**Background**

Owners of small lawns want a robotic lawn mower that works unattended inside a boundary wire and charges itself at a dock. A maker of garden-tool components wants to build the whole machine on its own lines, 30,000 a year. It has injection moulding, presses, machining, tube and sheet work, painting and assembly. It buys castings, extrusions, rubber, sintered parts, springs, motors, batteries and circuit boards.

**Goals**

- Cut 180 mm wide, and sweep a 500 m² lawn at least once in a 12-hour day.
- Cutting height set by hand without tools, from 35 mm or lower to 50 mm or higher, in steps of at most 6 mm.
- Leave at most 50 mm uncut along a wall on one side.
- Climb a 30% slope.
- Run 1.15 h on a charge at 18 V and a mean draw of 42 W.
- The owner can change blades and battery with hand tools.

**Constraints**

- At most 600 mm long, 450 mm wide, 260 mm high and 10 kg, so that one person can carry and store it.
- Outdoors all season in rain, sun, sap and clippings; IP44.
- IEC 60335-2-107, including a manual stop on top and a blade stop within 2 s of lifting.
- Loads: 240 N rearward on the nose (a bump at full speed), 200 N down on the stop control, 50 N sideways from a foot on the blade guard, and 3 Nm if the height control is forced at its end.
- The existing dock gives 21 V at 1.5 A through two sprung contacts on the mower's right. They are 53 mm apart lengthwise, touch 175 mm from the centreline at 115 to 140 mm above the lawn, press with 5 N each, and may miss by 8 mm lengthwise.
- Works cost without dock: at most €160.

The designer's answer:

## What the slope and the lawn ask

I size the drive at the 10 kg limit. On a 30% slope the weight pulls back with 98 N × 0.287 = 28 N. Rolling on grass, taken as a tenth of the weight, adds 9 N. With wheels of 104 mm radius, two driven wheels need 37.6 × 0.104 / 2 = 2.0 Nm each. If one wheel has to do it alone, it needs 3.9 Nm.

At 33 rpm the mower runs at 0.36 m/s. One charge sweeps 0.18 × 0.36 × 4,140 s = about 270 m². A 2.9 Ah pack takes about 2 h at 1.5 A, plus a taper near 21 V. If that stays under 0.8 h, three full cycles fit in 12 hours and sweep about 800 m².

## Layout

| Choice | Taken | Alternative | Why it loses |
|---|---|---|---|
| Wheels | two driven rear, one front caster | four wheels with steering | more joints and another actuator |
| Disc | one, 77 mm right of centre | one on the centreline | tips would end 101 mm inside the skirt's side, against 50 mm allowed |
| Blade drive | motor directly on the disc | belt from a fixed motor | belt and pulleys would have to follow the height travel |
| Height | cutter slides, body stays | raise the body on its wheels | moves the dock contacts off their height |
| Bump sensing | fixed skin; motor current and acceleration | floating skin with sensors | suspension and sensors add pieces and cost |
| Weatherproofing | one tub and deck round the motors and most boards | a sealed box per unit | more seals and sealed connectors |

The two gearmotors lie in line across the rear. The battery stands just ahead of them, which puts its weight near the driven wheels.

## Driving the wheels

Each brushless motor of 15 W has a 169:1 planetary gearhead. It gives 2.5 Nm rated and 4.5 Nm peak, against 2.0 and 3.9 Nm needed.

The 12 mm shaft runs in two 6001 bearings whose centres are 14 mm apart. The wheel's middle is 34 mm outside the outer one. With all the weight on the rear, 49 N per wheel puts 49 × 48 / 14 = 168 N on the outer bearing, small against a 6001's static rating of about 2.4 kN. The shaft then sees 49 × 34 / 170 mm³ = 10 MPa.

Torque is harder on the hub. At 4.5 Nm the shaft's two flats press with about 17 MPa on average, and the direction reverses at every turn. Plastic would wear there. A steel hexagon, 18 mm across flats and 25 mm long, is therefore moulded into the wheel. It passes the torque on at about 2 MPa.

## Cutting near the edge, and guarding it

Three pivoted blades sweep 180 mm at 2,800 rpm, a tip speed of 26 m/s. The motor gives 0.15 Nm rated and 0.3 Nm peak. If the wheels and electronics take about 9 W, the 42 W budget leaves 33 W for cutting, or roughly 0.085 Nm at 75% efficiency. The spindle runs in two 608 bearings.

A dish with 60 bars surrounds the blades, 4 mm outside their tips and reaching 8 mm below them. It hangs on the motor cup, so this guard is the same at every height.

## Setting the height and holding it

The motor cup slides on an 8 mm rod through two bushes, and a slotted ear on a second rod stops it turning. A drum cam lifts it 30 mm in 270° of the dial. A plain helix at 21 mm radius would climb at about 17°, steep enough for vibration to turn it back. The cam therefore has seven level landings, 5 mm apart.

A spring presses the cup down with 11 N at the lowest cut and 20 N at the highest. With about 10 N of cutter weight, the ramps need about 0.4 Nm at the dial.

The foot load of 50 N acts 86 mm below the lower bush. It bends the rod with 4.3 Nm, or 85 MPa. At the lowest cut nearly 3 Nm would reach the tub's 3.5 mm floor if the rods stood free. Sockets under the deck hold their upper ends.

## Stopping and lifting

The stop button moves 4 mm against 5 to 8 N and brings two magnets closer to two Hall switches. Either channel, or a broken wire, clears a latch that brakes all three motors. Under 200 N the button lands on two posts, at 5.5 MPa in its sleeves.

When the nose is lifted, the caster's stem drops 6 mm. Its magnet leaves a Hall switch and the blade brakes. A lifted tail is read from tilt and unloaded wheels.

## Keeping water out

A 3.5 mm foam cord between tub and deck is squeezed by 1.1 mm. The deck's screws lie outside it. Screws that pass through the deck's roof have bonded washers, except the pod's four, which end in its own sealed room. A bellows closes the gap round the moving motor cup. Lip seals close the wheel shafts and the spindle, and an O-ring closes the dial's shaft.

## Materials and processes at 30,000 a year

This volume pays for moulds, and the cost aim favours them: bosses, ribs, seats and snaps come with the shot.

| Pieces | Material | Process |
|---|---|---|
| Tub, hatch, cutter shield, wheels and their covers | PP-GF30 | injection moulding |
| Deck, shell, skirt, pod, hump cap, ribbed cover, dial, scale ring, stop button | ASA, for sun | injection moulding |
| Axle housings, motor cup and lid, disc, caster fork | PA6-GF30, for stiffness | injection moulding; bearing seats bored |
| Side guard, caster halves, wheel and dial caps | PP | injection moulding |
| Height cam | acetal | injection moulding |
| Treads | TPE | moulded over the wheels |
| Bellows | EPDM | rubber moulding |
| Charging strips | phosphor bronze | stamping |
| Blades | stainless 420 | stamped, hardened, ground |
| Wheel drivers | stainless steel | sintering |
| Wheel shafts; blade hub | stainless 303; aluminium 6061-T6 | turning |
| Rods, stem, pins | stainless 304 | cold heading; rods and clip grooves turned |
| Springs | stainless 304 | coiling |
| Gaskets, overlay | foam, PET | die cutting |

Large walls are 3.5 mm with draft. Side cores are kept to the axle pads, the deck's rear wall, the pod's pocket and the fork's axle holes. Motors, gearheads, bearings, seals, bellows, springs, wheel drivers, boards, battery and screws are bought.

## Leads, assembly and service

Every lead ends in a plug on the main board. The blade motor's lead has a loop for its travel and is held by a fork on the tub. Deck leads are 150 mm longer than their path, so the deck can be lifted off and unplugged.

The tub takes the axle units, caster, cam, cutter and boards from their open sides. The deck, already carrying pod, skirt and shell, then goes on over two dowels and is held by twelve screws from below. Dial, shield, disc, wheels and battery follow from outside.

The owner reaches the blades by three socket screws and the battery by six hatch screws. The shell's screws start inside the sealed space, so removing the shell means opening the housing.

## Check against the brief

| Target | Verdict |
|---|---|
| 180 mm cut | met: tips run at 90 mm radius |
| Height 35 to 50 mm, steps up to 6 mm | met: 30 to 60 mm in 5 mm steps |
| Uncut strip up to 50 mm | met: 43 mm, from blade tips to side guard |
| 500 m² in 12 h | swept area met, about 800 m²; random driving would miss about a fifth, so planned lanes have to be worked out and tested |
| 30% slope | torque met; grip on wet grass to be tested |
| 1.15 h at 18 V, 42 W | not shown: 52 Wh / 42 W = 1.24 h needs a full pack, which the dock's 21 V less the diode's drop can't give; usable charge has to be worked out against 48.3 Wh, and the draw tested |
| Blades and battery by hand tools | met: 2.5 mm hex key and cross-head screwdriver |
| 600 × 450 × 260 mm | met: 542 × 402 × 234 mm |
| 10 kg | met: 8.8 kg |
| IP44 | to be tested |
| A season outdoors | not shown: the PP guard and TPE treads need UV-stable grades; weathering and sap to be tested |
| IEC 60335-2-107 | to be tested; braking in about 0.6 s is an estimate without sensing, which must also fit in the 2 s |
| 240 N on the nose | to be tested; at 10 kg the front must yield about 5.4 mm, so its stiffness has to be worked out first |
| 200 N on the stop | button's sleeves 5.5 MPa; the deck under them to be tested |
| 50 N on the guard | rod 85 MPa; plastic seats to be tested |
| 3 Nm on the height control | about 17 MPa on the end stop; to be tested |
| Dock | position met: strips 53 mm apart, 175 mm out, 112 mm to about 147 mm high, and 10 mm to each side for a miss of 8 mm; 5 N gives at most 90 MPa, under soft phosphor bronze's 130 MPa |
| 30,000 a year | processes suit it; machine and assembly hours aren't worked out yet |
| €160 | not costed, so a priced parts list is due before release; served by the fixed skin, the direct blade drive and moulded-in features |

Three weak spots stay open. Bump sensing without a floating skin depends on tuning; if trials fail, the skin must float. The wheel bearings stand close together, so the wheel's wobble has to be worked out from their play. At the lowest cut the grille is only 22 mm above the lawn and may drag on rough ground; if so, shorten its bars or raise the lowest cut to 35 mm.

design.py (build123d, millimetres) builds the pieces and their assembly, and ends with product, the parts list, where each made piece names the folder of its shop programs. Its other words: bodies: what moves as one, the first standing still; joins: how the copies of a body hold; joints: a tree, each at 0 in the pose drawn; holds_by: the pair that keeps a setting, or hand, or load; lifted: off the floor for this move; flexible: thin and springy; stops: copies that meet at the end of a range; couples: gears, screws, belts and cables; followers: pushed along until they touch; rolls: how it runs on the floor; springs: their two ends; cables: drawn only; order: each copy with the way it comes from, and how far; show: about six seconds of the product at work; along: threaded on before the wire is fixed; in_place: wound, tied or threaded where it sits; yearly: how many are made in a year; spec: the ratings, loads, sizes and flows of such a product; drives: what moves each axis; unit: two parts of one bought reducer or screw. Part 1 of 3:

FILE: design.py
"""Robotic lawn mower, 18 cm cut. x runs rearward from the drive axle, y to the mower's right, z up from the lawn."""
import functools
import math

from build123d import *


WALL = 3.5                  # large mouldings
PLATE = 3                   # glass-filled mouldings of the mechanism
THIN = 2.2                  # small mouldings
RIB, RIB_H = 2, 9
DRAFT = 1.5
GAP = 0.6                   # between covers
BOSS_D, PILOT_D, CLEAR_D = 8.4, 3.4, 4.6                    # for 4.2 mm screws
SMALL_BOSS_D, SMALL_PILOT_D, SMALL_CLEAR_D = 6, 2.3, 3.2    # for 2.9 mm screws
BOARD_T = 1.6
GRIP = 0.05                 # by which a steel pin is larger than its seat in plastic
SEALING_T = 1               # bonded washers under screws that pass through the sealed housing
BARB = 0.35                 # by which a cap's bead reaches under the washer of its screw
CORED = 0.6                 # by which a hole is moulded smaller than it is reamed

# Drive wheels
WHEEL_R, ROOT_R, FACE_R, RIM_R = 104, 95, 85, 88
AXLE_Z = WHEEL_R
WHEEL_Y, WHEEL_W = 162, 46
SPIKES, SPIKE_ROOT, SPIKE_TIP, SPIKE_LAP = 24, 8.4, 3, 2
SPOKES, POCKET_DEPTH = 5, 8
SLOT = [(27, -9, 2.5), (74, -6, 2.5), (74, 6, 2.5), (27, 9, 2.5)]
SECTOR = [(33, 0, 2.5), (69, -31, 2.5), (75.5, -12, 45), (75.5, 12, 45), (69, 31, 2.5)]
CAP_D, CAP_H = 44, 4
TREAD_LIP, RIM_KEYS = 3, 12
COVER_T, COVER_SCREW_R, COVER_WELL = 2.5, 58, 8
DRIVER_FLATS, DRIVER_L, DRIVER_PLAY = 18, 25, 0.06          # the steel hexagon in the hub, and its play on the shaft
HUB_FLOOR, CAP_SEAT_D = 13.5, 36
HUB_SEAT, WHEEL_WASHER = 15.5, (6.4, 18, 1.6)               # DIN 9021 M6

# Wheel drives, as distances from the mower's middle
MOTOR_Y, GEAR_Y, AXLE_FLOOR_Y, PAD_Y, AXLE_END_Y = 15, 61, 103, 113, 141
GEAR_D, GEAR_PCD, GEAR_RATIO = 32, 19, 169
GEAR_PILOT, GEAR_PILOT_PLAY, NOSE_PLAY = (13, 2.5), 0.03, 0.1   # the gearhead's spigot, and the play of the shaft's nose in its socket
PAD_D, O_RING_GROOVE = 38, (16.4, 18.5, 1.15)
PAD_BORE, PAD_SCREWS = 32.6, [(x, z) for x in (-22, 22) for z in (-14, 14)]
BEARING_Y, BEARING_SEAT, SEAL_Y = (110, 124), 27.95, 133.6  # two 6001 and a 12 x 28 x 7 lip seal
CIRCLIP_Y, CIRCLIP_GROOVE = 132.05, (29.4, 1.3)             # DIN 472 size 28
SHAFT_D, SHAFT_Y, SHAFT_STEP_Y, SHAFT_FLATS_Y, SHAFT_END_Y = 12.01, 93, 107, 147, WHEEL_Y + HUB_SEAT
SHAFT_END_D, SHAFT_END_CHAMFER = 11.5, 1
SHAFT_COLLAR_D, SHAFT_FLATS, SHAFT_NOSE_D, SHAFT_NOSE_FLATS, SHAFT_NOSE_FLAT_L = 15, 10, 8, 6.5, 10
SHAFT_TAP_DEPTH, SHAFT_DRILL_DEPTH = 14, 18

# Body: plan of the skirt's lower edge from the nose back, the right half
PLAN = [(-438, 0), (-433, 55), (-417, 108), (-385, 153), (-340, 180), (-285, 190), (-210, 191), (-125, 191), (-20, 191), (120, 191)]
# Rings round the body: (inset from PLAN, height) at each of its points
CHEEK_INSET, CHEEK_Z, SKIN_DRAFT = 1.5, 60.8, 2.5
CREASE_Z = [103, 104, 107, 118, 139, 153, 162, 165, 165, 165]
RIDGE = [(14, 129), (13, 131), (10, 140), (22, 159), (42, 177), (54, 189), (54, 197), (50, 200), (50, 200), (50, 200)]
SHOULDER_CROWN = 2.5
SKIRT_Z, BAND_Z, SKIRT_TOP, NOSE_TOP = 43, 59, 150, 101.5
COMB_Z, COMB_PITCH, COMB_TEETH = 38.5, 16, 9
SHELF_INSET = [2, 3.5, 7, 7.5, 7.5, 7, 4, 2.5, 2.5, 2.5]
SILL = [(2.8, 66), (4.5, 66), (8, 67), (9, 70), (11, 75), (14, 82), (17, 93), (17, 105), (17, 108), (17, 108)]
WAIST_Z = [104, 104, 104, 106, 108, 111, 116, 125, 126, 126]
# The shell's top: height at these distances from the middle, row by row
TOP_Y = [0, 30, 60, 80, 100, 122, 150, 200]
TOP_ROWS = {-445: [112, 112, 111, 111, 112, 114, 116, 118],
            -410: [137, 136, 135, 134, 136, 139, 140, 141],
            -362: [163, 162, 159, 156, 157, 161, 164, 166],
            -312: [182, 181, 177, 173, 174, 180, 184, 186],
            -260: [194, 193, 189, 185, 185, 191, 194, 196],
            -200: [197, 196, 192, 189, 190, 195, 198, 200],
            -140: [192, 191, 189, 188, 192, 197, 200, 201],
            -80: [181, 181, 181, 186, 194, 198, 199, 198],
            -25: [176, 176, 177, 186, 196, 196, 190, 182],
            25: [176, 176, 177, 186, 196, 192, 181, 172],
            65: [175, 175, 176, 183, 191, 186, 176, 169],
            105: [172, 172, 172, 175, 179, 176, 170, 165]}
CHEEK = [(-450, 102.2), (-408, 102.2, 16), (-378, CHEEK_Z, 16), (-285, CHEEK_Z, 18), (-223, 142, 24), (-124, 149), (-60, 152), (130, 152), (130, 20), (-450, 20)]
TAIL_Y = 121
TAIL = [(-55, TAIL_Y), (38, TAIL_Y, 45), (76, 100, 25), (78, 82, 6), (94, 74, 3), (94, 66, 2), (75, 63, 6), (75, 19, 6), (97, 16, 2),
        (97, -69, 5), (78, -80, 6), (76, -100, 25), (38, -TAIL_Y, 45), (-55, -TAIL_Y)]
TAIL_GROOVES, TAIL_GROOVE = [((74.6, 2), (74.6, 18)), ((70, -88), (76.5, -60))], (1.4, 0.6)
WINDOW = [(-222, -95, 24), (-72, -95, 18), (-42, -70, 20), (20, -72, 30), (50, -68, 8), (50, 68, 8), (20, 72, 30), (-42, 70, 20), (-74, 82, 6), (-110, 56, 6), (-200, 56, 6), (-222, 30, 6)]

SHELL_SCREWS = [(-280, 112), (-280, -112), (-149, 129), (-130, -106), (20, 90), (20, -90)]
NOSE_RIBS = [((-378, y), (-352, y)) for y in (-44, -15, 15, 44)]                    # bear on the deck in a bump
NOSE_SCREW, FLANK_SCREWS = (-417, 40), [(-232, 158.5), (-180, 158.5)]
STRIP_X, STRIP_Y, STRIP_SCREW_Y, STRIP_Z, STRIP_W, STRIP_T = (-205, -152), 174, 159, 112, 20, 0.8
STRIP_HEEL, STRIP_HEEL_R, STRIP_R = 4.8, 1.6, 2.4
STRIP_TAB, STRIP_TAB_Z = (4.8, 7), 4.2                      # DIN 46244 tab 4.8 x 0.8
STRIP_PEG, STRIP_PEG_D, RECEPTACLE = (6.5, 1), 2.4, (7, 3.2, 14)
GUARD = [(-278, 192.4, 3.5), (-133, 192.4, 3.5), (-133, 200, 3.6), (-172, 210, 70), (-239, 210, 70), (-278, 200, 3.6)]
GUARD_TOP, GUARD_SCREWS = 66, [(-262, 182), (-149, 182)]

# Wheel arches, moulded with the skirt
ARCH = [(-128, 100), (-91, 186), (-5, 227)]
ARCH_Y, ARCH_CROWN_Y, ARCH_CHAMFER = 122, 141, 19
ARCH_EDGE = [(192.2, SKIRT_Z), (189.5, 115), (183, 158), (166, 196), (143, 229), (110, 229), (110, 174), (140, 152), (160, 140), (174, SKIRT_Z)]

# Deck and what stands on it
SEAM_Z, DECK_Z = 128, 168
DECK = [(100, -88, 25), (100, 88, 25), (55, 120, 45), (-108, 120, 20), (-140, 152, 25), (-285, 152, 40), (-392, 52, 30), (-392, -52, 30),
        (-285, -152, 40), (-140, -152, 25), (-108, -120, 20), (55, -120, 45)]
DECK_BREAK_X, DECK_SLOPE = -305, 18
DECK_SCREWS = [(94.5, 72), (-62, 114.5), (-155, 146.5), (-262, 146.5), (-334.5, 98), (-386.5, 20)]  # on each side
DECK_SLOT, DOWEL, DOWEL_D, DOWEL_H = (6.4, 5.2), (-182, 146.5), 4, 12              # two dowels place the deck, and its screws float in slots
HAUNCH_X, HAUNCH_Y, HAUNCH_DRAFT = -55, 74, 30
SPINDLE, HUMP_D, HUMP_Z, HUMP_TOP, HUMP_SCREW_R = (-197, 77), 114, 208, 218, 25
DIAL, TOWER_D, TOWER_Z, TOWER_DRAFT, TOWER_EDGE = (-113, 71), 94, 211, 6, 5
TOWER_BLEND, TOWER_BLEND_ARC = 4.5, (212, 372)
COLLAR_Z, COLLAR_DRAFT = 211, 22
POD = [(-210, -91, 20), (-82, -91, 20), (-82, 13, 20), (-210, 13, 20)]
POD_EDGE = 4
POD_Y, POD_Z, POD_CHAMFER, POD_WALL, POD_GASKET_T = -39, 208, 5, 2.6, 1.5
POD_SCREWS = [(-197, -78), (-197, 0), (-147, -80), (-147, 2)]
BULKHEAD_X = -136.2                                         # parts the pod's sealed room from the stop button's, which drains
POD_DRY = [POD[0], *((BULKHEAD_X + POD_WALL / 2, y, 4) for x, y, r in POD[1:3]), POD[3]]
POD_GASKET = (-0.4, POD_WALL + 0.6)                         # its edges, inset from the sealed room's outline
POD_SLOT = (-108, 16, 189)                                  # x, width and foot of the recess in its side
OVERLAY, OVERLAY_T = [(-203, -84, 13), (-136, -84, 3), (-136, 6, 3), (-203, 6, 13)], 0.2
DISPLAY, DISPLAY_SIZE, KEY_X, KEY_PITCH, KEY_D = (-178, POD_Y), (21, 53), -153, 16, 14
STOP, STOP_SIZE, STOP_R, STOP_Z, STOP_TRAVEL = (-112, POD_Y), (41, 84), 16, 217, 4
PLINTH, PLINTH_Z, STOP_PIN_H = (27, 82), 191, 10            # the deck's hollow plinth under the stop button
STOP_SPRING_Y, STOP_MAGNET_Y, STOP_MAGNET_Z = 17, 31, PLINTH_Z + STOP_TRAVEL + 0.5
DRUM_X, DRUM_R, DRUM_TOP, DRUM_Y, DRUM_GROOVES, DRUM_GROOVE = 4, 47, 189, (11, 66), (22, 37, 52), (3, 3)
DRUM_SCREWS = [(DRUM_X, 29.5), (DRUM_X, -29.5)]
RAIN, RAIN_PITCH, RAIN_Z, RAIN_D, RAIN_L, RAIN_HEAD = (86, 45), 8, 172, 3, 9, (5, 2.5)
RAIN_RIBS = (22, 26.5, 31)
TILES, TILE_PITCH, TILE_SIZE, TILE_Z, TILE_LINE = 9, 16, 14, 145, (1, 0.4)          # frames of the warning signs on the rear wall
DECK_RIBS = [*(((x, -150), (x, y)) for x, y in ((-296, 150), (-266, 150), (-230, 14), (-185, 12), (-139, 16), (-88, 20), (-58, 150), (-25, 150), (34, 150), (64, 150))),
             *(((x0, y), (x1, y)) for x0, x1, y in ((-296, -58, -94), (-296, -139, -48), (-296, -139, -9), (-88, 99, -48), (-88, 99, -9), (-58, 99, 58)))]
GROMMET, VENT, RIBBON = (-250, 126), (-250, -70), (-170, -28)
CHARGE_WIRE_D, CHARGE_WIRE_PITCH, LEAD_D = 1.8, 3.2, 5
GROMMET_D, RAIN_SOCKET = 14, (4, 10, 4.5)                   # the charging lead's plug passes the grommet's hole

# Chassis tub
TUB = [(34, -105, 5), (34, 105, 5), (-114, 105, 34), (-146, 137, 10), (-279, 137, 25), (-377, 45.5, 15), (-377, -45.5, 15), (-279, -137, 25), (-146, -137, 10), (-114, -105, 34)]
NOSE_Z, FLOOR_Z, KEEL_Z = 92, 85, 58                        # the floor lies 25 over the blades at their highest
FLOOR = [(-400, NOSE_Z), (-303, NOSE_Z), (-295, FLOOR_Z), (-92, FLOOR_Z), (-87, KEEL_Z), (5, KEEL_Z), (50, 86), (50, 150), (-400, 150)]
SEAL_RIGHT = [(92.5, 53, 6), (85.5, 61, 6), (85.5, 80, 11), (50, 105.5, 30), (-114, 105.5, 34), (-146, 137.5, 10), (-279, 137.5, 25), (-377.5, 45.5, 15)]
SEAL = SEAL_RIGHT + [(x, -y, r) for x, y, r in SEAL_RIGHT[::-1]]
SEAL_D, SEAL_SQUEEZE, SEAL_TONGUE = 3.5, 1.1, 1.6
POST, POST_D, POST_Z = (62, 91.5), 37, 63
FIN_Y, FIN_X, FIN_Z = (-40, 0, 40), 68, 64
FLOOR_RIBS = [((-286, -128), (-286, 128)), ((-252, -136), (-252, 136)), ((-218, -136), (-218, 30)), ((-184, -136), (-184, 30)), ((-150, -136), (-150, 22)), ((-116, -106), (-116, 36)),
              ((-286, -110), (-134, -110)), ((-286, -70), (-94, -70)), ((-286, -24), (-94, -24)), ((-286, 20), (-94, 20)), ((-286, 66), (-252, 66))]
GUSSETS = [(-250, 137), (-218, 137), (-194, 137), (-172, 137), (-90, 105), (-40, 105)]
RAIL, CRADLE_Y = [(-210, -100), (-88, -100)], 30
BATTERY, BATTERY_SIZE = (-48, -6), (46, 109.5, 74.7)
BATTERY_PLUG, PLUG_SIZE, SOCKET_SIZE, SOCKET_TOP = (-48, -40), (10, 16, 8), (13, 19), 145
SOCKET_EAR_T, SOCKET_SCREWS = 2.5, [(0, -16), (0, 16)]
BATTERY_PAD, BATTERY_PLAY, BAY_PLAY = (30, 50, 1.5), 1, 1.3
BATTERY_GRIP, BATTERY_WEB = (16, 40, 14), 5                 # two finger wells in the pack's underside, and the web between them
LEAD_FORK, LEAD_FORK_Z = (-218, 11), 138                     # holds the blade motor's lead
HATCH_GASKET, HATCH_GASKET_T, HATCH_GROOVE = (-6.5, -2.5), 2.5, 1.7
HATCH_SIZE, HATCH_SCREWS = (80, 150), [(BATTERY[0] + side * x, BATTERY[1] + y) for x, y in ((18, -68), (34.5, 0), (18, 68)) for side in (-1, 1)]

# Boards
MAIN_BOARD, MAIN_SIZE, MAIN_Z = (-210, -57), (150, 120), 102
MAIN_HOLES = [(x, y) for x in (-70, 0, 70) for y in (-55, 55)]
SENSOR_BOARD, SENSOR_SIZE, SENSOR_Z = (-339, 0), (38, 110), 135
SENSOR_HOLES = [(10, -30), (10, 30)]
KEY_BOARD, KEY_SIZE, KEY_Z = (-171, POD_Y), (64, 64), 198.3 - BOARD_T
KEY_HOLES = [(x, side * y) for x, y in ((-25.5, 27), (28, 16)) for side in (-1, 1)]
STOP_BOARD_SIZE, STOP_BOARD_Z = (18, 72), PLINTH_Z - THIN - 2.8 - BOARD_T       # 1 of air over the tails of its plug
STOP_HOLES = [(0, -STOP_SPRING_Y), (0, STOP_SPRING_Y)]

# Caster
CASTER_X, CASTER_R, CASTER_W = -322, 39, 40
STEM_X, STEM_D, STEM_Z, STEM_TOP, CASTER_DROP = -350, 8, 75, 128, 6
FORK_TOP, FORK_BOSS_Z, FORK_Y, FORK_LEG = 85, 89, 21, 4
STEM_COLLAR, BUSH, BUSH_FLANGE, STEM_TOWER_Z = (14, 2), (10, 10), (15, 1), 116
PEG_R, PEG_D, PEG_L = 26, 2.4, 3
PIN_HEAD, CLIP_GROOVE, CLIP_T = (13, 2.5), 7, 0.9                                   # DIN 6799 size 7

# Cutting height
DIAL_D, DIAL_FOOT, DIAL_Z, DIAL_LUGS, DIAL_SPLIT_LUG = 83, 212, 232, 6, 240
INDEX_ANGLE, INDEX_R, INDEX_W = 187, (50, 57), 6            # the fixed mark that the scale is read against
RING_D, RING_BORE, RING_T = 50, 33, 1.8
LIFT, DIAL_TURN, DIAL_STEPS = 30, 270, 7
DIAL_LUG_ARC, DIAL_LUG_R, DIAL_SEAT, DIAL_WASHER = 50, 23.2, 226.8, (5.3, 15, 1.2)  # DIN 9021 M5
CAM_RAMP, OVERTRAVEL, CAM_PIVOT_Z, CAM_LEAD_IN = 11.2, 1, 150, 2
CAM_R, CAM_FOOT, CAM_TOP, CAM_NOSE_R, CAM_STUB, CAM_FLATS, CAM_END = 21, 90, 140, 5, 11, 9, 222
DETENT_R, DETENT_Z, DETENT_SEAT, BALL_D = 33, 210.2, 194, 6
GUIDE_R, GUIDE_ANGLE, GUIDE_D, GUIDE_EAR = 57, 18, 8, (141, 197)                    # the long ear with two bushes guides the cutter
STEADY_EAR, STEADY_SLOT, SPRING_WASHER = (147, 157), (8.2, 9.8), (8.4, 16, 1.6)     # the slotted ear only keeps it from turning
GUIDE_SOCKET, GUIDE_LEAD_IN, GUIDE_PLAY, GUIDE_END_PLAY = (14, 6), 1.5, 0.4, 1      # sockets under the tower's roof hold the rods' upper ends

# Cutter, at its highest
CUT_Z, CUT_D, BLADE, BLADE_EYE, BLADE_HOLE, BLADE_BEVEL = 60, 180, (35, 18, 0.9), 9, 5.8, 20
PIVOT_R = round(math.sqrt(CUT_D ** 2 - BLADE[1] ** 2) / 2 - BLADE[0] + BLADE_EYE, 1)
DISC_R, DISC_Z, DISC_SEAT, DISC_PCD = 73, 61.3, 71, 26
BLADE_HUB, BLADE_HUB_BOSS, SET_SCREW_Z = (36, 6), (17, 13), 80.5
BLADE_MOTOR, BLADE_MOTOR_Z, BLADE_MOTOR_PCD, SPINDLE_D = (56, 52), 94, 38, 8
SPINDLE_WASHER, SPINDLE_TAP_DEPTH = (4.3, 12, 1), 10        # DIN 9021 M4
CUP_R, CUFF_R, CUP_PLATE_Z, CUP_TOP, LID_T, LID_SCREW_R = 33, 37.5, 152, 165, 2.5, 40
SHIELD_R, SHIELD_T, SHIELD_Z, SHIELD_SCREW_R = CUT_D / 2 + 4, 2.5, CUT_Z + 6, 27.5
CUFF_H, BELLOWS_T, BELLOWS_R, BELLOWS_FOLDS = 9, 1.2, 46, 3
GRILLE_Z, GRILLE_BARS, GRILLE_BAR = CUT_Z - 8, 60, (5.6, 3)  # the shield's bars, 7 apart, reach below the blades

# Springs: wire, outer diameter, active coils, free length
CUTTER_SPRING, STOP_SPRING, DETENT_SPRING = (1, 11.5, 24, 104), (0.6, 8, 8, 31), (0.7, 5.5, 8, 16)

# ---------------------------------------------------------------- shapes that many pieces use

def tan(degrees):
    return math.tan(math.radians(degrees))


def polar(r, degrees, centre=(0, 0)):
    return centre[0] + r * math.cos(math.radians(degrees)), centre[1] + r * math.sin(math.radians(degrees))


def both(points):
    """The points and their mirror images on the other side of the mower."""
    return [(x, side * y) for x, y in points for side in (1, -1)]


def box(x, y, length, width, r):
    return [(x + i * length / 2, y + j * width / 2, r) for i, j in ((-1, -1), (1, -1), (1, 1), (-1, 1))]


def outline(corners, z=0, inset=0):
    """A closed outline through corners (x, y) or (x, y, radius), moved inward by inset."""
    points = [Vector(c[0], c[1], z) for c in corners]
    sense = math.copysign(1, sum(a.cross(b).Z for a, b in zip(points, points[1:] + points[:1])))
    bends = []
    for k, (corner, point) in enumerate(zip(corners, points)):
        into, out = (point - points[k - 1]).normalized(), (points[(k + 1) % len(points)] - point).normalized()
        turn = math.atan2(into.cross(out).Z, into.dot(out))
        point += Vector(-(into + out).Y, (into + out).X) * (sense * inset / (1 + into.dot(out)))
        r = max(corner[2] - inset * sense * math.copysign(1, turn), 0.4) if len(corner) > 2 else 0
        reach = r * abs(math.tan(turn / 2))
        bends.append((point - into * reach, point + (out - into).normalized() * (r / math.cos(turn / 2) - r), point + out * reach, r))
    edges = []
    for (start, middle, end, r), following in zip(bends, bends[1:] + bends[:1]):
        edges += [Edge.make_three_point_arc(start, middle, end)] if r else []
        edges.append(Edge.make_line(end, following[0]))
    return Wire(edges)


def stepped(corners, steps):
    """A solid through copies of an outline at (height, inset)."""
    return Solid.make_loft([outline(corners, z, inset) for z, inset in steps], ruled=True)


def drafted(corners, z0, z1, inset=0, draft=DRAFT):
    """A prism that narrows from z0 toward z1."""
    return stepped(corners, [(z0, inset), (z1, inset + abs(z1 - z0) * tan(draft))])


def band(corners, tip, root, inset, t, draft=0.5):
    """A closed wall, t thick at its free edge, whose middle lies inset inside an outline."""
    return drafted(corners, tip, root, inset - t / 2, -draft) - drafted(corners, tip, root, inset + t / 2, draft)


def turned(profile, at=(0, 0), arc=(0, 360)):
    """A solid of revolution about an upright axis, from (radius, height) points."""
    return Pos(*at) * Rot(0, 0, arc[0]) * Solid.revolve(Plane.XZ * Face(outline(profile)), arc[1] - arc[0], Axis.Z)


def dome(profile, depth):
    """A cover of revolution, from its rim up to its axis, as a solid less depth."""
    (r, z), top = profile[0], profile[-1][1]
    section = Face(outline([(-1 - depth, z - 2 * depth), (r, z - 2 * depth), *profile[1:-1], (-1 - depth, top)], 0, depth))
    return Solid.revolve(Plane.XZ * section.split(Plane.YZ), 360, Axis.Z)


def tube(at, tip, root, r0, r1, draft=0.5, arc=(0, 360)):
    """A round wall from radius r0 to r1 at its free edge."""
    more = abs(root - tip) * tan(draft)
    return turned([(r0, tip), (r1, tip), (r1 + more, root), (r0 - more, root)], at, arc)


def taper(at, z0, z1, d, draft=0.5):
    """A round boss or hole, d across at z0, that narrows toward z1; a negative draft widens it."""
    return turned([(0, z0), (d / 2, z0), (d / 2 - abs(z1 - z0) * tan(draft), z1), (0, z1)], at)


def rod(at, z0, z1, d):
    return taper(at, z0, z1, d, 0)


def boss(at, tip, root, d=BOSS_D):
    return taper(at, tip, root, d, -0.5)


def pilot(at, mouth, end, d=PILOT_D):
    return taper(at, mouth, end, d + 0.1, 0.5)


def rib(a, b, tip, root, t=RIB, draft=0.5):
    """A wall from a to b in plan, t thick at its free edge."""
    way = Vector(b[0] - a[0], b[1] - a[1])
    wall = drafted(box(way.length / 2, 0, way.length, t, 0.6), tip, root, draft=-draft)
    return Pos(*a) * Rot(0, 0, math.degrees(math.atan2(way.Y, way.X))) * wall


def across(corners, y0=-260, y1=260, inset=0):
    """A side view (x, z) drawn out from y0 to y1."""
    return Solid.extrude(Pos(0, y0) * (Plane.XZ * Face(outline(corners, 0, inset))), (0, y1 - y0, 0))


def along(corners, x0, x1):
    """An end view (y, z) drawn out from x0 to x1."""
    return Solid.extrude(Pos(x0, 0) * (Plane.YZ * Face(outline(corners))), (x1 - x0, 0, 0))


def pair(shape):
    return [shape, shape.mirror(Plane.XZ)]


def spun(shape, count, start=0):
    return [Rot(0, 0, start + 360 * k / count) * shape for k in range(count)]


def spread(origin, offsets):
    return [(origin[0] + x, origin[1] + y) for x, y in offsets]


def circle_of(r, count, start=0, centre=(0, 0)):
    return [polar(r, start + 360 * k / count, centre) for k in range(count)]


def within(body, shapes):
    return [s for shape in shapes for s in (shape & body).solids()]


def cut(shapes):
    add(shapes, mode=Mode.SUBTRACT)


def snap_sleeve(washer, seat, root, barb):
    """A cap's sleeve, whose bead snaps under a washer that lies at height seat."""
    r = washer[1] / 2
    bead = [(r + 0.1 - barb, seat - 0.7), (r + 0.1 - barb, seat - 0.45)] * bool(barb)
    return turned([(r + 0.3, seat - 1.5), *bead, (r + 0.1, seat - 0.05), (r + 0.01, root), (r + 1.6, root), (r + 1.4, seat - 1.5)])


STOP_SPRINGS, STOP_MAGNETS = spread(STOP, STOP_HOLES), spread(STOP, both([(0, STOP_MAGNET_Y)]))
HUMP_SCREWS = circle_of(HUMP_SCREW_R, 3, 60)
TO_DIAL = math.degrees(math.atan2(DIAL[1] - SPINDLE[1], DIAL[0] - SPINDLE[0]))
GUIDE, STEADY = GUIDES = [polar(GUIDE_R, TO_DIAL + side * GUIDE_ANGLE) for side in (-1, 1)]
CUTTER_SPRING_SEAT = spread(SPINDLE, [STEADY])[0]
LID_SCREWS = [polar(LID_SCREW_R, angle) for angle in (80, 180, 280)]
SHIELD_SCREWS = circle_of(SHIELD_SCREW_R, 4)
COVER_SCREWS = circle_of(COVER_SCREW_R, SPOKES, 90)
KEYS = [(KEY_X, POD_Y + (k - 1.5) * KEY_PITCH) for k in range(4)]
RAIN_PINS = spread(RAIN, [(0, -RAIN_PITCH / 2), (0, RAIN_PITCH / 2)])
DETENT = polar(DETENT_R, -45, DIAL)
STEM_CLIP_Z = STEM_TOWER_Z + BUSH_FLANGE[1] + CASTER_DROP
PIN_Y = FORK_Y + FORK_LEG
GUIDE_CLIP_Z = GUIDE_EAR[1] + BUSH_FLANGE[1] + OVERTRAVEL
GUIDE_SEAT_Z = GUIDE_EAR[0] - BUSH_FLANGE[1] - LIFT - OVERTRAVEL
BAY_TOP = KEEL_Z + BATTERY_SIZE[2] + BATTERY_PLAY + WALL


# ---------------------------------------------------------------- the skin

def inward(k):
    (x0, y0), (x1, y1) = (PLAN[k - 1] if k else (PLAN[1][0], -PLAN[1][1])), PLAN[min(k + 1, len(PLAN) - 1)]
    return Vector(y1 - y0, x0 - x1).normalized()


def ring(rows):
    """A closed line round the body through (inset, height) at each point of PLAN."""
    right = [Vector(x, y, z) + inward(k) * inset for k, ((x, y), (inset, z)) in enumerate(zip(PLAN, rows))]
    run = [sum(math.dist(a, b) for a, b in zip(PLAN[:k], PLAN[1:k + 1])) for k in range(len(PLAN))]
    points = [Vector(p.X, -p.Y, p.Z) for p in right[:0:-1]] + right
    curve = Edge.make_spline(points, parameters=[run[-1] - s for s in run[:0:-1]] + [run[-1] + s for s in run])
    return Wire([curve, Edge.make_line(points[-1], points[0])])


def hull(*bands):
    """A solid from bands of rings, with a crease from band to band; the first and last ring are level."""
    faces = [f for band in bands for f in Shell.make_loft([ring(r) for r in band], ruled=len(band) == 2).faces()]
    return Solid(Shell([*faces, Face(ring(bands[0][0])), Face(ring(bands[-1][-1]))])).fix()


def level(inset, z):
    return [(inset, z)] * len(PLAN)


@functools.cache
def below_top(depth):
    """All that lies deeper than depth under the shell's top."""
    xs, ys = list(TOP_ROWS), [-y for y in TOP_Y[:0:-1]] + TOP_Y
    zs = [row[:0:-1] + row for row in TOP_ROWS.values()]

    def lean(i, j):
        i0, i1, j0, j1 = max(i - 1, 0), min(i + 1, len(xs) - 1), max(j - 1, 0), min(j + 1, len(ys) - 1)
        return math.hypot(1, (zs[i1][j] - zs[i0][j]) / (xs[i1] - xs[i0]), (zs[i][j1] - zs[i][j0]) / (ys[j1] - ys[j0]))

    run = [y - ys[0] for y in ys]
    sections = []
    for i, x in enumerate(xs):
        crown = Edge.make_spline([(x, y, zs[i][j] - depth * lean(i, j)) for j, y in enumerate(ys)], parameters=run)
        sections.append(Wire([crown, *Wire.make_polygon([crown @ 1, (x, ys[-1], 10), (x, ys[0], 10), crown @ 0], close=False).edges()]))
    return Solid.make_loft(sections)


@functools.cache
def shell_body(depth):
    """The white shell as a solid, less depth all round."""
    foot = level(CHEEK_INSET + depth, 50 - depth)
    crease = [(CHEEK_INSET + depth + (z - 50 + depth) * tan(SKIN_DRAFT), z - 0.45 * depth) for z in CREASE_Z]
    ridge = [(inset + 0.6 * depth, z - 0.8 * depth) for inset, z in RIDGE]

    def shoulder(f, crown):
        rows = []
        for (i0, z0), (i1, z1) in zip(crease, ridge):
            lift = crown * math.hypot(i1 - i0, z1 - z0) / 60 / math.hypot(i1 - i0, z1 - z0)
            rows.append((i0 + f * (i1 - i0) - lift * (z1 - z0), z0 + f * (z1 - z0) + lift * (i1 - i0)))
        return rows

    past = shoulder(1.5, -3 * SHOULDER_CROWN)
    sides = hull([foot, crease], [crease, shoulder(0.75, 0.75 * SHOULDER_CROWN), past], [past, [(inset + 2, 240) for inset, z in past]])
    return sides & below_top(depth)


def towers(depth, z0, z_hump, z_dial):
    """The hump over the blade motor and the tower under the dial."""
    return [taper(at, top, z0, d - 2 * depth + 2 * (z - top) * tan(TOWER_DRAFT), -TOWER_DRAFT)
            for at, d, z, top in ((SPINDLE, HUMP_D, HUMP_Z, z_hump), (DIAL, TOWER_D, TOWER_Z, z_dial))]


def collar(depth):
    """The white collar that climbs the hump and the tower on their front and right."""
    cones = [taper(at, COLLAR_Z + 4, 160, d + 7 - 2.2 * depth, -COLLAR_DRAFT) for at, d in ((SPINDLE, HUMP_D), (DIAL, TOWER_D))]
    to_left = along([(2, 158), (2, 170 - 1.2 * depth), (62, COLLAR_Z - 1.1 * depth), (180, COLLAR_Z - depth - 4), (180, 158)], -300, -20)
    to_rear = across([(-298, 156), (-298, 216), (-135, 216 - depth), (-82, 206 - 1.2 * depth), (-52, 168 - 1.6 * depth), (-52, 156)])
    return cones[0].fuse(cones[1]) & to_left & to_rear


def arch_body(depth):
    """The room that the right wheel arch takes, less depth."""
    (x0, z0), (x1, z1), (x2, z2) = ARCH

    def section(y, inset):
        top = Edge.make_three_point_arc((x0 + inset, y, z0), (x1 + 0.75 * inset, y, z1 - 0.7 * inset), (x2, y, z2 - inset))
        rest = [top @ 1, (130, y, z2 - inset), (130, y, 30), (x0 + inset - 1.5, y, 30), top @ 0]
        return Wire([top, *Wire.make_polygon(rest, close=False).edges()])

    hood = Solid.make_loft([section(ARCH_Y - 4, ARCH_CHAMFER + 4 + 1.4 * depth), section(ARCH_CROWN_Y + 0.4 * depth, depth), section(215, depth)], ruled=True)
    return hood & along([(ARCH_Y + depth - 1.2, 20), (ARCH_Y + depth + 0.6, 240), (220, 240), (220, 20)], -140, 140)


def skirt_body(depth):
    """The dark skirt as a solid, less depth all round."""
    foot, belt = level(depth, COMB_Z - depth), level(0.7 + depth, BAND_Z - 0.9 * depth)
    shelf = [(inset + 0.8 * depth, BAND_Z + 1 - 0.9 * depth) for inset in SHELF_INSET]
    sill = [(inset + depth, z - 0.2 * depth) for inset, z in SILL]
    waist = [(inset + depth + (z1 - z0) * tan(SKIN_DRAFT), z1) for (inset, z0), z1 in zip(SILL, WAIST_Z)]
    top = [(inset + 6.5, SKIRT_TOP + 4 + depth) for inset, z in waist]
    rings = [foot, belt, shelf, sill, waist, top]
    return hull(*zip(rings, rings[1:]))


def deck_roof(x):
    return DECK_Z - max(DECK_BREAK_X - x, 0) * tan(DECK_SLOPE)


@functools.cache
def deck_body(depth):
    """The deck with its haunches and towers as a solid, less depth."""
    edge = (DECK_Z - 3 - SEAM_Z) * tan(DRAFT)
    lid = stepped(DECK, [(SEAM_Z - depth, depth), (DECK_Z - 3 - 0.3 * depth, depth + edge), (DECK_Z + 27 - 0.3 * depth, depth + edge + 30 * tan(HAUNCH_DRAFT))])
    roof = across([(-400, 110), (-400, deck_roof(-400) - depth), (DECK_BREAK_X, DECK_Z - depth), (110, DECK_Z - depth), (110, 110)])
    haunch = drafted([(HAUNCH_X, HAUNCH_Y), (104, HAUNCH_Y), (104, 140), (HAUNCH_X, 140)], DECK_Z - 8, DECK_Z + 40, depth - 1, 6)
    room = roof.fuse(*(side & below_top(WALL + GAP + depth) for side in pair(haunch)))
    inside = drafted(DECK, DECK_Z - 8, TOWER_Z + 4, depth + 3.5, 1)
    hump, tower = towers(depth, DECK_Z - 1.5 - depth * 1.5, HUMP_Z - depth, TOWER_Z - depth)
    tower = tower.fillet(max(TOWER_EDGE - depth, 1), [tower.edges().filter_by(GeomType.CIRCLE).sort_by(Axis.Z)[-1]])
    return (lid & room).fuse(*within(inside, [hump, tower]))


def tub_body(depth):
    """The chassis tub under its flange as a solid, less depth."""
    return drafted(TUB, SEAM_Z - 1 + depth, 40, depth) & across(FLOOR, inset=depth)


# ---------------------------------------------------------------- body

def make_shell():
    with BuildPart() as shell:
        add(shell_body(0).fuse(collar(0)))
        cut(shell_body(WALL).fuse(collar(WALL)))
        cut(across(CHEEK))
        cut(pair(arch_body(-GAP)))
        cut(drafted([(-55, 230), *TAIL, (-55, -230), (140, -230), (140, 230)], 140, 230, draft=-1))
        cut([drafted(WINDOW, 150, 230, -0.7, 1), *towers(-GAP, 150, 230, 230)])
        cut([rib(a, b, 165, 195, TAIL_GROOVE[0], 1) - below_top(TAIL_GROOVE[1]) for a, b in TAIL_GROOVES])
        seats = [*((at, DECK_Z) for at in SHELL_SCREWS), *((at, NOSE_TOP) for at in both([NOSE_SCREW])), *((at, SKIRT_TOP) for at in both(FLANK_SCREWS))]
        add(within(shell_body(WALL / 2), [boss(at, z, 205) for at, z in seats]))
        add(within(shell_body(WALL / 2), [rib((x + 2, y), (x + 14, y), NOSE_TOP + 6, 160, 1.8) for x, y in both([NOSE_SCREW])]))     # gussets
        cut(within(shell_body(WALL - 0.6), [pilot(at, z, 205) for at, z in seats]))
        over_deck = across([(-400, deck_roof(-400)), (DECK_BREAK_X, DECK_Z), (DECK_BREAK_X, 210), (-400, 210)])
        add(within(shell_body(WALL / 2), within(over_deck, [rib(a, b, 140, 200, 1.8) for a, b in NOSE_RIBS])))
    return shell.part


def make_skirt():
    teeth = [(COMB_PITCH * (k - COMB_TEETH // 2) + y, z) for k in range(COMB_TEETH) for y, z in ((-5.5, SKIRT_Z), (-3, COMB_Z + 0.5), (3, COMB_Z + 0.5), (5.5, SKIRT_Z))]
    arch = (arch_body(0) - arch_body(WALL)) & along(ARCH_EDGE, -140, 20) & across([(-150, 30), (ARCH[2][0] + 4, 30), (ARCH[2][0] - 0.2, 240), (-150, 240)])
    lugs = [(box(x + 2 - 10, y, 28, 14, 5), NOSE_TOP) for x, y in both([NOSE_SCREW])]
    lugs += [(box(x, y + math.copysign(6, y), 13, 22, 5), SKIRT_TOP) for x, y in both(FLANK_SCREWS)]
    lugs += [(box(x, STRIP_SCREW_Y + 6.5, STRIP_W + 2, 24, 3), SKIRT_TOP) for x in STRIP_X]
    with BuildPart() as skirt:
        add(skirt_body(0))
        cut(across([(-450, NOSE_TOP), (-277, NOSE_TOP), (-242, SKIRT_TOP), (140, SKIRT_TOP), (140, 200), (-450, 200)]))
        cut(along([(-220, 20), (-220, SKIRT_Z), *teeth, (220, SKIRT_Z), (220, 20)], -450, 140))  # comb under the nose
        cut(pair(arch_body(WALL / 2)))
        add(pair(arch))
        cut(skirt_body(WALL))
        add(within(skirt_body(WALL / 2), [drafted(corners, z, z - WALL) for corners, z in lugs]))
        add(within(skirt_body(WALL / 2), [boss(at, SKIRT_Z, 100, BOSS_D - 1) for at in GUARD_SCREWS]))
        add([boss((x, STRIP_SCREW_Y), SKIRT_TOP - 10, SKIRT_TOP - 1, SMALL_BOSS_D) for x in STRIP_X])
        add([taper(at, SKIRT_TOP - 1, SKIRT_TOP + 2, STRIP_PEG_D, 1) for x in STRIP_X for at in spread((x, STRIP_SCREW_Y), [STRIP_PEG])])      # key the strips
        cut([rod(at, NOSE_TOP - 4, NOSE_TOP + 1, CLEAR_D) for at in both([NOSE_SCREW])])
        cut([rod(at, SKIRT_TOP - 4, SKIRT_TOP + 1, CLEAR_D) for at in both(FLANK_SCREWS)])
        cut([pilot((x, STRIP_SCREW_Y), SKIRT_TOP, SKIRT_TOP - 10, SMALL_PILOT_D) for x in STRIP_X])
        cut(within(skirt_body(WALL - 0.6), [pilot(at, SKIRT_Z, 100) for at in GUARD_SCREWS]))
    return skirt.part


def make_side_guard():
    foot = SKIRT_Z - WALL
    with BuildPart() as guard:
        add(stepped(GUARD, [(foot, 0), (GUARD_TOP - 2, 0.6), (GUARD_TOP, 1.4)]))
        cut(drafted(GUARD, foot, GUARD_TOP - THIN, THIN, 1))
        add([drafted(box(x, y + 2.5, 14, 19, 2), SKIRT_Z, foot, draft=-DRAFT) for x, y in GUARD_SCREWS])
        cut([rod(at, foot, SKIRT_Z, CLEAR_D) for at in GUARD_SCREWS])
    return guard.part


def make_charging_strip():
    """Its screw hole is the origin; the heel is folded up into a tab for the lead."""
    reach, drop, r, t = STRIP_Y - STRIP_SCREW_Y, SKIRT_TOP - STRIP_Z, STRIP_R, STRIP_T
    (width, length), back = STRIP_TAB, -STRIP_HEEL - t
    with BuildPart() as strip:
        add(along([(back, STRIP_TAB_Z), (back, 0, STRIP_HEEL_R + t), (reach, 0, r), (reach, -drop), (reach + t, -drop), (reach + t, t, r + t), (-STRIP_HEEL, t, STRIP_HEEL_R),
                   (-STRIP_HEEL, STRIP_TAB_Z)], -STRIP_W / 2, STRIP_W / 2))
        add(across([(-width / 2, STRIP_TAB_Z), (width / 2, STRIP_TAB_Z), (width / 2, STRIP_TAB_Z + length), (-width / 2, STRIP_TAB_Z + length)], back, -STRIP_HEEL))
        cut([rod((0, 0), 0, t, SMALL_CLEAR_D), rod(STRIP_PEG, 0, t, STRIP_PEG_D + 0.2)])
    return strip.part


# ---------------------------------------------------------------- chassis

def sideways(shape, side=1):
    """Lays a shape that is drawn along z on the drive axle."""
    return Pos(0, 0, AXLE_Z) * Rot(-90 * side, 0, 0) * shape


def make_tub_blank():
    """The tub with its seats cored, and without the axle pads, which the side cores form."""
    top, (length, width) = FLOOR_Z + WALL, BATTERY_SIZE[:2]
    bay, stem, nose = box(*BATTERY, length + 2 * BAY_PLAY, width + 2 * BAY_PLAY, 6), (STEM_X, 0), NOSE_Z + WALL
    pillars, seats = spread(SENSOR_BOARD, SENSOR_HOLES), spread(MAIN_BOARD, MAIN_HOLES)
    with BuildPart() as tub:
        add([tub_body(0), drafted(DECK, SEAM_Z, SEAM_Z - WALL, 0.3)])
        add([tube(at, POST_Z, SEAM_Z - 1, POST_D / 2 - 3, POST_D / 2 - 0.6) for at in both([POST])])
        add(within(across([(14, 80), (38, FIN_Z, 45), (FIN_X + 5, FIN_Z), (FIN_X + 5, 140), (14, 140)]), [rib((22, y), (FIN_X, y), FIN_Z - 1, SEAM_Z - 1, 2.2) for y in FIN_Y]))
        add(rib(*RAIL, KEEL_Z + 0.5, FLOOR_Z + 1, 2.4))
        add([gusset for x, y in GUSSETS for gusset in pair(rib((x, y - 3), (x, y + 12), FLOOR_Z + 9, SEAM_Z - 1))])
        cut(tub_body(WALL))
        add([band(SEAL, SEAM_Z + SEAL_D + 1, SEAM_Z - 1, side * (SEAL_D / 2 + 0.9), 1.4) for side in (1, -1)])    # seal channel
        add(drafted(bay, KEEL_Z + 1, BAY_TOP, -WALL, 0.5))                 # battery bay
        cut([drafted(bay, KEEL_Z, BAY_TOP - WALL, 0, 0.5), drafted(box(*BATTERY_PLUG, *SOCKET_SIZE, 2), BAY_TOP, BAY_TOP - WALL, -0.25, 0.6)])
        add([boss(at, SOCKET_TOP - SOCKET_EAR_T, BAY_TOP - 1, SMALL_BOSS_D) for at in spread(BATTERY_PLUG, SOCKET_SCREWS)])
        cut([pilot(at, SOCKET_TOP - SOCKET_EAR_T, BAY_TOP - 2.3, SMALL_PILOT_D) for at in spread(BATTERY_PLUG, SOCKET_SCREWS)])
        add([rib(*spread(LEAD_FORK, [(-7, 0), (7, 0)]), LEAD_FORK_Z + 6, top - 1), rib(*spread(LEAD_FORK, [(0, -5), (0, 5)]), LEAD_FORK_Z - 12, top - 1)])
        cut(drafted(box(*LEAD_FORK, LEAD_D + 0.2, 8, 0.6), LEAD_FORK_Z + 6, LEAD_FORK_Z - 4, draft=0.6))
        cradles = [rib((-22, y), (36, y), AXLE_Z - 5, KEEL_Z - 2, 2) - sideways(rod((0, 0), -60, 60, GEAR_D + 0.4)) for y in (-CRADLE_Y, CRADLE_Y)]
        add(within(tub_body(WALL / 2), cradles))
        add(taper(SPINDLE, top + CUFF_H, top - 1, 2 * CUFF_R, -0.5))                            # collar for the bellows
        cut(taper(SPINDLE, FLOOR_Z, top + CUFF_H, 2 * CUFF_R - 5.6))
        add([boss(at, GUIDE_SEAT_Z, top - 1, GUIDE_D + 6) for at in spread(SPINDLE, GUIDES)])
        cut([taper(at, GUIDE_SEAT_Z, top, GUIDE_D - CORED) for at in spread(SPINDLE, GUIDES)])
        add(turned([(6.4, top - 1), (9.8, top - 1), (8.72, CAM_PIVOT_Z - 1), (8.2, CAM_PIVOT_Z), (7, CAM_PIVOT_Z)], DIAL))      # holds the height cam upright until the deck is on
        add(tube(DIAL, CAM_FOOT, top - 1, 13, 15.5))
        add([boss(stem, STEM_TOWER_Z, nose - 1, BUSH[0] + 7), *(rib(polar(7, a, stem), polar(20, a, stem), STEM_TOWER_Z - 9, nose - 1) for a in (0, 90, 180, 270))])
        cut(taper(stem, STEM_TOWER_Z, NOSE_Z, BUSH[0] - CORED))
        add(within(tub_body(WALL / 2), [rib(a, b, top + RIB_H - 2, top - 1) for a, b in FLOOR_RIBS]))
        add([boss(at, SENSOR_Z - 10, nose - 1, 12) for at in pillars] + [boss(at, SENSOR_Z, SENSOR_Z - 11, SMALL_BOSS_D) for at in pillars])
        cut([taper(at, NOSE_Z, SENSOR_Z - 12.5, 8) for at in pillars] + [pilot(at, SENSOR_Z, SENSOR_Z - 10.5, SMALL_PILOT_D) for at in pillars])
        add([boss(at, MAIN_Z, top - 1, SMALL_BOSS_D) for at in seats] + [boss(at, KEEL_Z + 13.5, KEEL_Z + 1) for at in HATCH_SCREWS])
        cut([pilot(at, MAIN_Z, top, SMALL_PILOT_D) for at in seats] + [pilot(at, KEEL_Z, KEEL_Z + 11.3) for at in HATCH_SCREWS])
        cut([drafted(box(*at, *DECK_SLOT, 2.5), SEAM_Z, SEAM_Z - WALL, draft=0.6) for at in both(DECK_SCREWS)])
        add([turned([(0, SEAM_Z - 1), (DOWEL_D / 2, SEAM_Z - 1), (DOWEL_D / 2 - 0.08, SEAM_Z + DOWEL_H - 4), (0.8, SEAM_Z + DOWEL_H), (0, SEAM_Z + DOWEL_H)], at) for at in both([DOWEL])])
    return tub.part


TUB_SEATS = [((STEM_X, 0), NOSE_Z, STEM_TOWER_Z, BUSH[0]), *((at, FLOOR_Z + WALL, GUIDE_SEAT_Z, GUIDE_D - GRIP) for at in spread(SPINDLE, GUIDES))]

def make_tub():
    wall_y = AXLE_FLOOR_Y
    pads = [boss((0, 0), PAD_Y, wall_y, PAD_D - 0.3), *(boss(at, PAD_Y, wall_y) for at in PAD_SCREWS)]
    holes = [taper((0, 0), wall_y - 4, PAD_Y, PAD_BORE, -0.5), *(pilot(at, PAD_Y, wall_y) for at in PAD_SCREWS)]
    with BuildPart() as tub:
        add(make_tub_blank())
        add([sideways(pad, side) for pad in pads for side in (1, -1)])
        cut([sideways(hole, side) for hole in holes for side in (1, -1)])
        cut([rod(at, z0, z1, d) for at, z0, z1, d in TUB_SEATS])
    return tub.part


def make_housing_seal():
    with BuildPart() as seal:
        path = outline(SEAL, SEAM_Z + SEAL_D / 2)
        with BuildSketch(Plane(path @ 0, z_dir=path % 0)):
            Circle(SEAL_D / 2)
        sweep(path=path)
    return seal.part


def make_deck_blank():
    """The deck without the frames on its rear wall, which a side core forms."""
    roof, hump, tower = DECK_Z - WALL, HUMP_Z - WALL, TOWER_Z - WALL
    wells = [at for at in SHELL_SCREWS if at[0] > HAUNCH_X]
    with BuildPart() as deck:
        add([deck_body(0), drafted(box(*RAIN, 12, 21, 5.5), DECK_Z - 1, RAIN_Z, draft=8)])
        foot, r = TOWER_D / 2 + (TOWER_Z - DECK_Z) * tan(TOWER_DRAFT), TOWER_BLEND
        add(turned([(foot - 2, DECK_Z - 1), (foot + r, DECK_Z - 1), (foot + r, DECK_Z - 0.1), (foot - 0.1, DECK_Z - 0.1, r), (foot - 0.1 - (r + 1) * tan(TOWER_DRAFT), DECK_Z + r + 1), (foot - 2, DECK_Z + r + 1)],
                   DIAL, TOWER_BLEND_ARC))
        add([rib((RAIN[0] - 5, y), (RAIN[0] + 6, y), DECK_Z + 2, DECK_Z - 1, 1.6) for y in RAIN_RIBS])
        cut([deck_body(WALL), drafted(box(RAIN[0] - 0.5, RAIN[1], 5.6, 15, 2.5), roof - 1, RAIN_Z - 4)])
        add(within(deck_body(WALL / 2), [band(SEAL, SEAM_Z + SEAL_D - SEAL_SQUEEZE, TOWER_Z, 0, SEAL_TONGUE)]))     # sealing wall
        add(within(deck_body(WALL / 2), [*(boss(at, SEAM_Z, 190) for at in both([*DECK_SCREWS, DOWEL])), *(boss(at, roof, 205, 16) for at in wells)]))
        add(within(deck_body(WALL / 2), within(drafted(SEAL, SEAM_Z, 210, draft=0), [rib(a, b, roof - RIB_H, 200) for a, b in DECK_RIBS])))
        cut(within(deck_body(WALL - 0.6), [pilot(at, SEAM_Z, roof + 0.4, PILOT_D + 0.1) for at in both(DECK_SCREWS)]))
        cut([taper(DOWEL, SEAM_Z, roof - 2, DOWEL_D + 0.15), drafted(box(DOWEL[0], -DOWEL[1], DOWEL_D + 0.15, DOWEL_D + 1, 2), SEAM_Z, roof - 2, draft=0.5)])
        cut([taper(at, DECK_Z, 205, 11, -0.5) for at in wells])
        add(drafted(box(*STOP, *PLINTH, 6), DECK_Z - 1, PLINTH_Z))
        cut(drafted(box(*STOP, *PLINTH, 6), roof, PLINTH_Z - THIN, THIN - 0.1))
        add([boss(at, *ends, SMALL_BOSS_D) for at in STOP_SPRINGS for ends in ((PLINTH_Z + STOP_PIN_H, PLINTH_Z - 1), (STOP_BOARD_Z + BOARD_T, PLINTH_Z - 1))])
        cut([pilot(at, STOP_BOARD_Z + BOARD_T, PLINTH_Z + STOP_PIN_H - THIN, SMALL_PILOT_D) for at in STOP_SPRINGS])
        add(band(POD_DRY, DECK_Z + 4, DECK_Z - 1, POD_WALL + 1.7, 1.6) - [rod(at, roof, DECK_Z + 5, BOSS_D + 2) for at in POD_SCREWS])
        add([boss(DIAL, tower - 5, tower + 1, CAM_STUB + 7), boss(DETENT, DETENT_SEAT - 2, tower + 1, BALL_D + 4.5)])
        add(tube(DIAL, TOWER_Z + 4, TOWER_Z - 1, DIAL_LUG_R - 1.3, DIAL_LUG_R + 1.3, arc=(0.2, 360 - DIAL_TURN - DIAL_LUG_ARC - 0.2)))     # end stop of the dial
        cut([taper(DIAL, tower - 5, TOWER_Z, CAM_STUB + 0.3), rod(DIAL, TOWER_Z - 2.8, TOWER_Z, CAM_STUB + 3), taper(DETENT, DETENT_SEAT, TOWER_Z, BALL_D + 0.05, -0.5)])
        cut(taper(DIAL, tower - 5, tower - 4.5 + CAM_LEAD_IN, CAM_STUB + 0.3 + 2 * CAM_LEAD_IN, 45))     # funnel for the cam's end
        mouth, bore = tower - GUIDE_SOCKET[1], GUIDE_D + GUIDE_PLAY
        add([boss(at, mouth, tower + 1, GUIDE_SOCKET[0]) for at in spread(SPINDLE, GUIDES)])
        cut([hole for at in spread(SPINDLE, GUIDES) for hole in (taper(at, mouth, tower, bore), taper(at, mouth, mouth + GUIDE_LEAD_IN + 0.5, bore + 2 * GUIDE_LEAD_IN, 45))])
        cut([rod(at, roof - 1, DECK_Z + 1, CLEAR_D) for at in SHELL_SCREWS + POD_SCREWS + DRUM_SCREWS])
        cut([rod(at, hump, HUMP_Z, SMALL_CLEAR_D) for at in spread(SPINDLE, HUMP_SCREWS)])
        cut([taper(at, roof, roof + SEALING_T, 9.6, 3) for at in SHELL_SCREWS + DRUM_SCREWS] + [taper(at, hump, hump + SEALING_T, 7.6, 3) for at in spread(SPINDLE, HUMP_SCREWS)])
        cut([rod(at, roof, RAIN_Z, RAIN_D - 0.08) for at in RAIN_PINS])
        cut([rod(GROMMET, roof, DECK_Z, GROMMET_D), rod(VENT, roof, DECK_Z, 6), drafted(box(*RIBBON, 9, 24, 2), roof, DECK_Z)])
    return deck.part


def make_deck():
    (width, depth), wall = TILE_LINE, DECK[0][0] - (TILE_Z - SEAM_Z) * tan(DRAFT)
    tile = band(box(0, 0, TILE_SIZE, TILE_SIZE, 1.5), -depth, 1, width / 2, width, 3)
    with BuildPart() as deck:
        add(make_deck_blank())
        cut([Pos(wall, TILE_PITCH * (k - TILES // 2), TILE_Z) * Rot(0, 90, 0) * tile for k in range(TILES)])
    return deck.part


def make_hump_cap():
    profile = [(HUMP_D / 2, HUMP_Z), (HUMP_D / 2 - 0.4, HUMP_Z + 3), (HUMP_D / 2 - 3.5, HUMP_TOP - 3.5), (26, HUMP_TOP, 180), (0, HUMP_TOP)]
    tower = (DIAL[0] - SPINDLE[0], DIAL[1] - SPINDLE[1])
    body = lambda depth: dome(profile, depth) - taper(tower, HUMP_Z - 4, HUMP_TOP + 2, TOWER_D + 1.2 + 2 * depth, -2)
    with BuildPart() as cap:
        add(body(0))
        cut(body(THIN))
        index = drafted([(INDEX_R[0], 0, 0.6), (INDEX_R[1], -INDEX_W / 2, 0.6), (INDEX_R[1], INDEX_W / 2, 0.6)], HUMP_TOP - 3, HUMP_TOP + 1, draft=-3)
        cut(Pos(*tower) * Rot(0, 0, INDEX_ANGLE) * index - dome(profile, 0.5))
        add([boss(at, HUMP_Z, HUMP_TOP - 1.8, SMALL_BOSS_D) for at in HUMP_SCREWS])
        cut([pilot(at, HUMP_Z, HUMP_TOP - 2.5, SMALL_PILOT_D) for at in HUMP_SCREWS])
    return cap.part


def make_ribbed_cover():
    (y0, y1), (width, deep) = DRUM_Y, DRUM_GROOVE
    grooves = [p for y in DRUM_GROOVES for p in ((DRUM_R, y - width / 2), (DRUM_R - deep, y - width / 2 + 0.6), (DRUM_R - deep, y + width / 2 - 0.6), (DRUM_R, y + width / 2))]
    profile = [(14, y0 - 6), (DRUM_R - 1.5, y0), (DRUM_R, y0 + 1.5), *grooves, (DRUM_R, y1 - 3), (DRUM_R - 3, y1 - 1), (14, y1 + 1)]
    above = lambda z: drafted(box(DRUM_X, 0, 200, 200, 5), z, 230)

    def drums(depth, z):
        drum = Pos(DRUM_X, 0, DRUM_TOP - DRUM_R) * Rot(-90, 0, 90) * Solid.revolve(Plane.XZ * Face(outline(profile, 0, depth)), 360, Axis.Z)
        return within(above(z), pair(drum))

    with BuildPart() as cover:
        add([drafted(box(DRUM_X, 0, 86, 2 * y1 + 4, 8), DECK_Z, DECK_Z + THIN), *drums(0, DECK_Z + 1)])
        cut(drums(THIN, DECK_Z))
        add([boss(at, DECK_Z, DRUM_TOP - 1.6, BOSS_D - 1) for at in DRUM_SCREWS])
        cut([pilot(at, DECK_Z, DRUM_TOP - THIN) for at in DRUM_SCREWS])
    return cover.part


def make_hatch():
    """Battery hatch."""
    with BuildPart() as hatch:
        add(drafted(box(*BATTERY, *HATCH_SIZE, 10), KEEL_Z, KEEL_Z - WALL))
        cut(band(box(*BATTERY, *BATTERY_SIZE[:2], 5), KEEL_Z - HATCH_GROOVE, KEEL_Z, -4.5, 5.2, 2))
        cut([rod(at, KEEL_Z - 4, KEEL_Z, CLEAR_D) for at in HATCH_SCREWS])
    return hatch.part


def frame(corners, outer, inner, t):
    with BuildPart() as gasket:
        extrude(Face(outline(corners, 0, outer), [outline(corners, 0, inner)]), t, dir=(0, 0, 1))
    return gasket.part


def make_hatch_gasket():
    return frame(box(0, 0, *BATTERY_SIZE[:2], 5), *HATCH_GASKET, HATCH_GASKET_T)


def make_battery_pad():
    """Keeps the pack down on the hatch."""
    with BuildPart() as pad:
        with BuildSketch():
            RectangleRounded(*BATTERY_PAD[:2], 4)
        extrude(amount=BATTERY_PAD[2])
    return pad.part


# ---------------------------------------------------------------- control pod

def pod_body(depth):
    body = stepped(POD, [(DECK_Z + 1 - depth, depth), (POD_Z - POD_CHAMFER - 0.4 * depth, depth + 0.9), (POD_Z - depth, POD_CHAMFER + 0.4 * depth)])
    return body.fillet(POD_EDGE - depth, [e for e in body.edges() if e.bounding_box().size.Z < 0.01 and e.center().Z > DECK_Z + 5])


def make_pod_blank():
    """The pod without the latch pocket, which a side core forms."""
    (x, width, foot), top, seats = POD_SLOT, POD_Z - POD_WALL, spread(KEY_BOARD, KEY_HOLES)
    with BuildPart() as pod:
        add(pod_body(0))
        cut([pod_body(POD_WALL), drafted(box(x, POD[0][1] - 3.5, width, 10, 0.6), foot, POD_Z, draft=-DRAFT)])
        add(within(pod_body(POD_WALL / 2) & drafted(POD, DECK_Z + 1, POD_Z, -1, 0), [rib((BULKHEAD_X, POD[0][1]), (BULKHEAD_X, POD[2][1]), DECK_Z + 1, top + 1, 1.8)]))
        add([rib((POD[1][0] - 1.4, y - 5), (POD[1][0] - 1.4, y + 5), DECK_Z, DECK_Z + 1.5, 1.8) for y in (POD_Y - 24, POD_Y + 24)])     # feet: rain drains between them
        add([boss(at, DECK_Z, top + 0.5, BOSS_D - 0.6) for at in POD_SCREWS])
        add([boss(at, KEY_Z + BOARD_T, top + 1, SMALL_BOSS_D) for at in seats])
        cut([pilot(at, DECK_Z, top - 0.5, PILOT_D + 0.1) for at in POD_SCREWS] + [pilot(at, KEY_Z + BOARD_T, top + 1.5, SMALL_PILOT_D) for at in seats])
        cut([drafted(box(*STOP, *STOP_SIZE, STOP_R), POD_Z, top - 1, -0.4), drafted(box(*DISPLAY, *DISPLAY_SIZE, 1), top, POD_Z)])
        cut([rod(at, top, POD_Z, KEY_D) for at in KEYS])
    return pod.part


def pod_latch(depth):
    return Pos(POD_SLOT[0], POD[0][1] - depth, POD_SLOT[2] + 3.5) * Rot(-90, 0, 0) * drafted(box(0, 0, 8, 3.4, 0.8), 0, depth + 2.2, draft=0)


def make_pod():
    with BuildPart() as pod:
        add(make_pod_blank())
        cut(pod_latch(2))
    return pod.part


def make_pod_gasket():
    return frame(POD_DRY, *POD_GASKET, POD_GASKET_T)


def make_overlay():
    with BuildPart() as overlay:
        extrude(Face(outline(OVERLAY)), OVERLAY_T, dir=(0, 0, 1))
    return overlay.part


def make_stop_button():
    plan, flange = box(*STOP, *STOP_SIZE, STOP_R), POD_Z - POD_WALL
    with BuildPart() as button:
        add([stepped(plan, [(flange - 1, 0), (STOP_Z - 4, 0.25), (STOP_Z - 1, 2), (STOP_Z, 4.5)]), drafted(plan, flange - 2, flange, -1.6)])
        cut(stepped(plan, [(flange - 2, 2), (STOP_Z - 4.6, 2.3), (STOP_Z - 2, 4.6)]))
        add([tube(at, PLINTH_Z + STOP_PIN_H + STOP_TRAVEL, STOP_Z - 1, 1.8, SMALL_BOSS_D / 2) for at in STOP_SPRINGS])    # spring pins
        add([boss(at, STOP_MAGNET_Z, STOP_Z - 1, 8.4) for at in STOP_MAGNETS])
        cut([hole for at in STOP_MAGNETS for hole in (rod(at, STOP_MAGNET_Z, STOP_MAGNET_Z + 3, 6.15), taper(at, STOP_MAGNET_Z + 3, STOP_Z - 2, 5.4))])
    return button.part


def make_rain_pin():
    with BuildPart() as pin:
        add(turned(RAIN_PROFILE))
    return pin.part


RAIN_PROFILE = [(0, -RAIN_L), (RAIN_D / 2 - 0.3, -RAIN_L), (RAIN_D / 2, -RAIN_L + 0.5), (RAIN_D / 2, 0), (RAIN_HEAD[0] / 2, 0), (RAIN_HEAD[0] / 2, RAIN_HEAD[1], 1.8), (0, RAIN_HEAD[1])]


def bare_board(size, holes):
    with BuildPart() as board:
        with BuildSketch():
            RectangleRounded(*size, 3)
            with Locations(*holes):
                Circle(SMALL_CLEAR_D / 2, mode=Mode.SUBTRACT)
        extrude(amount=BOARD_T)
    return board.part
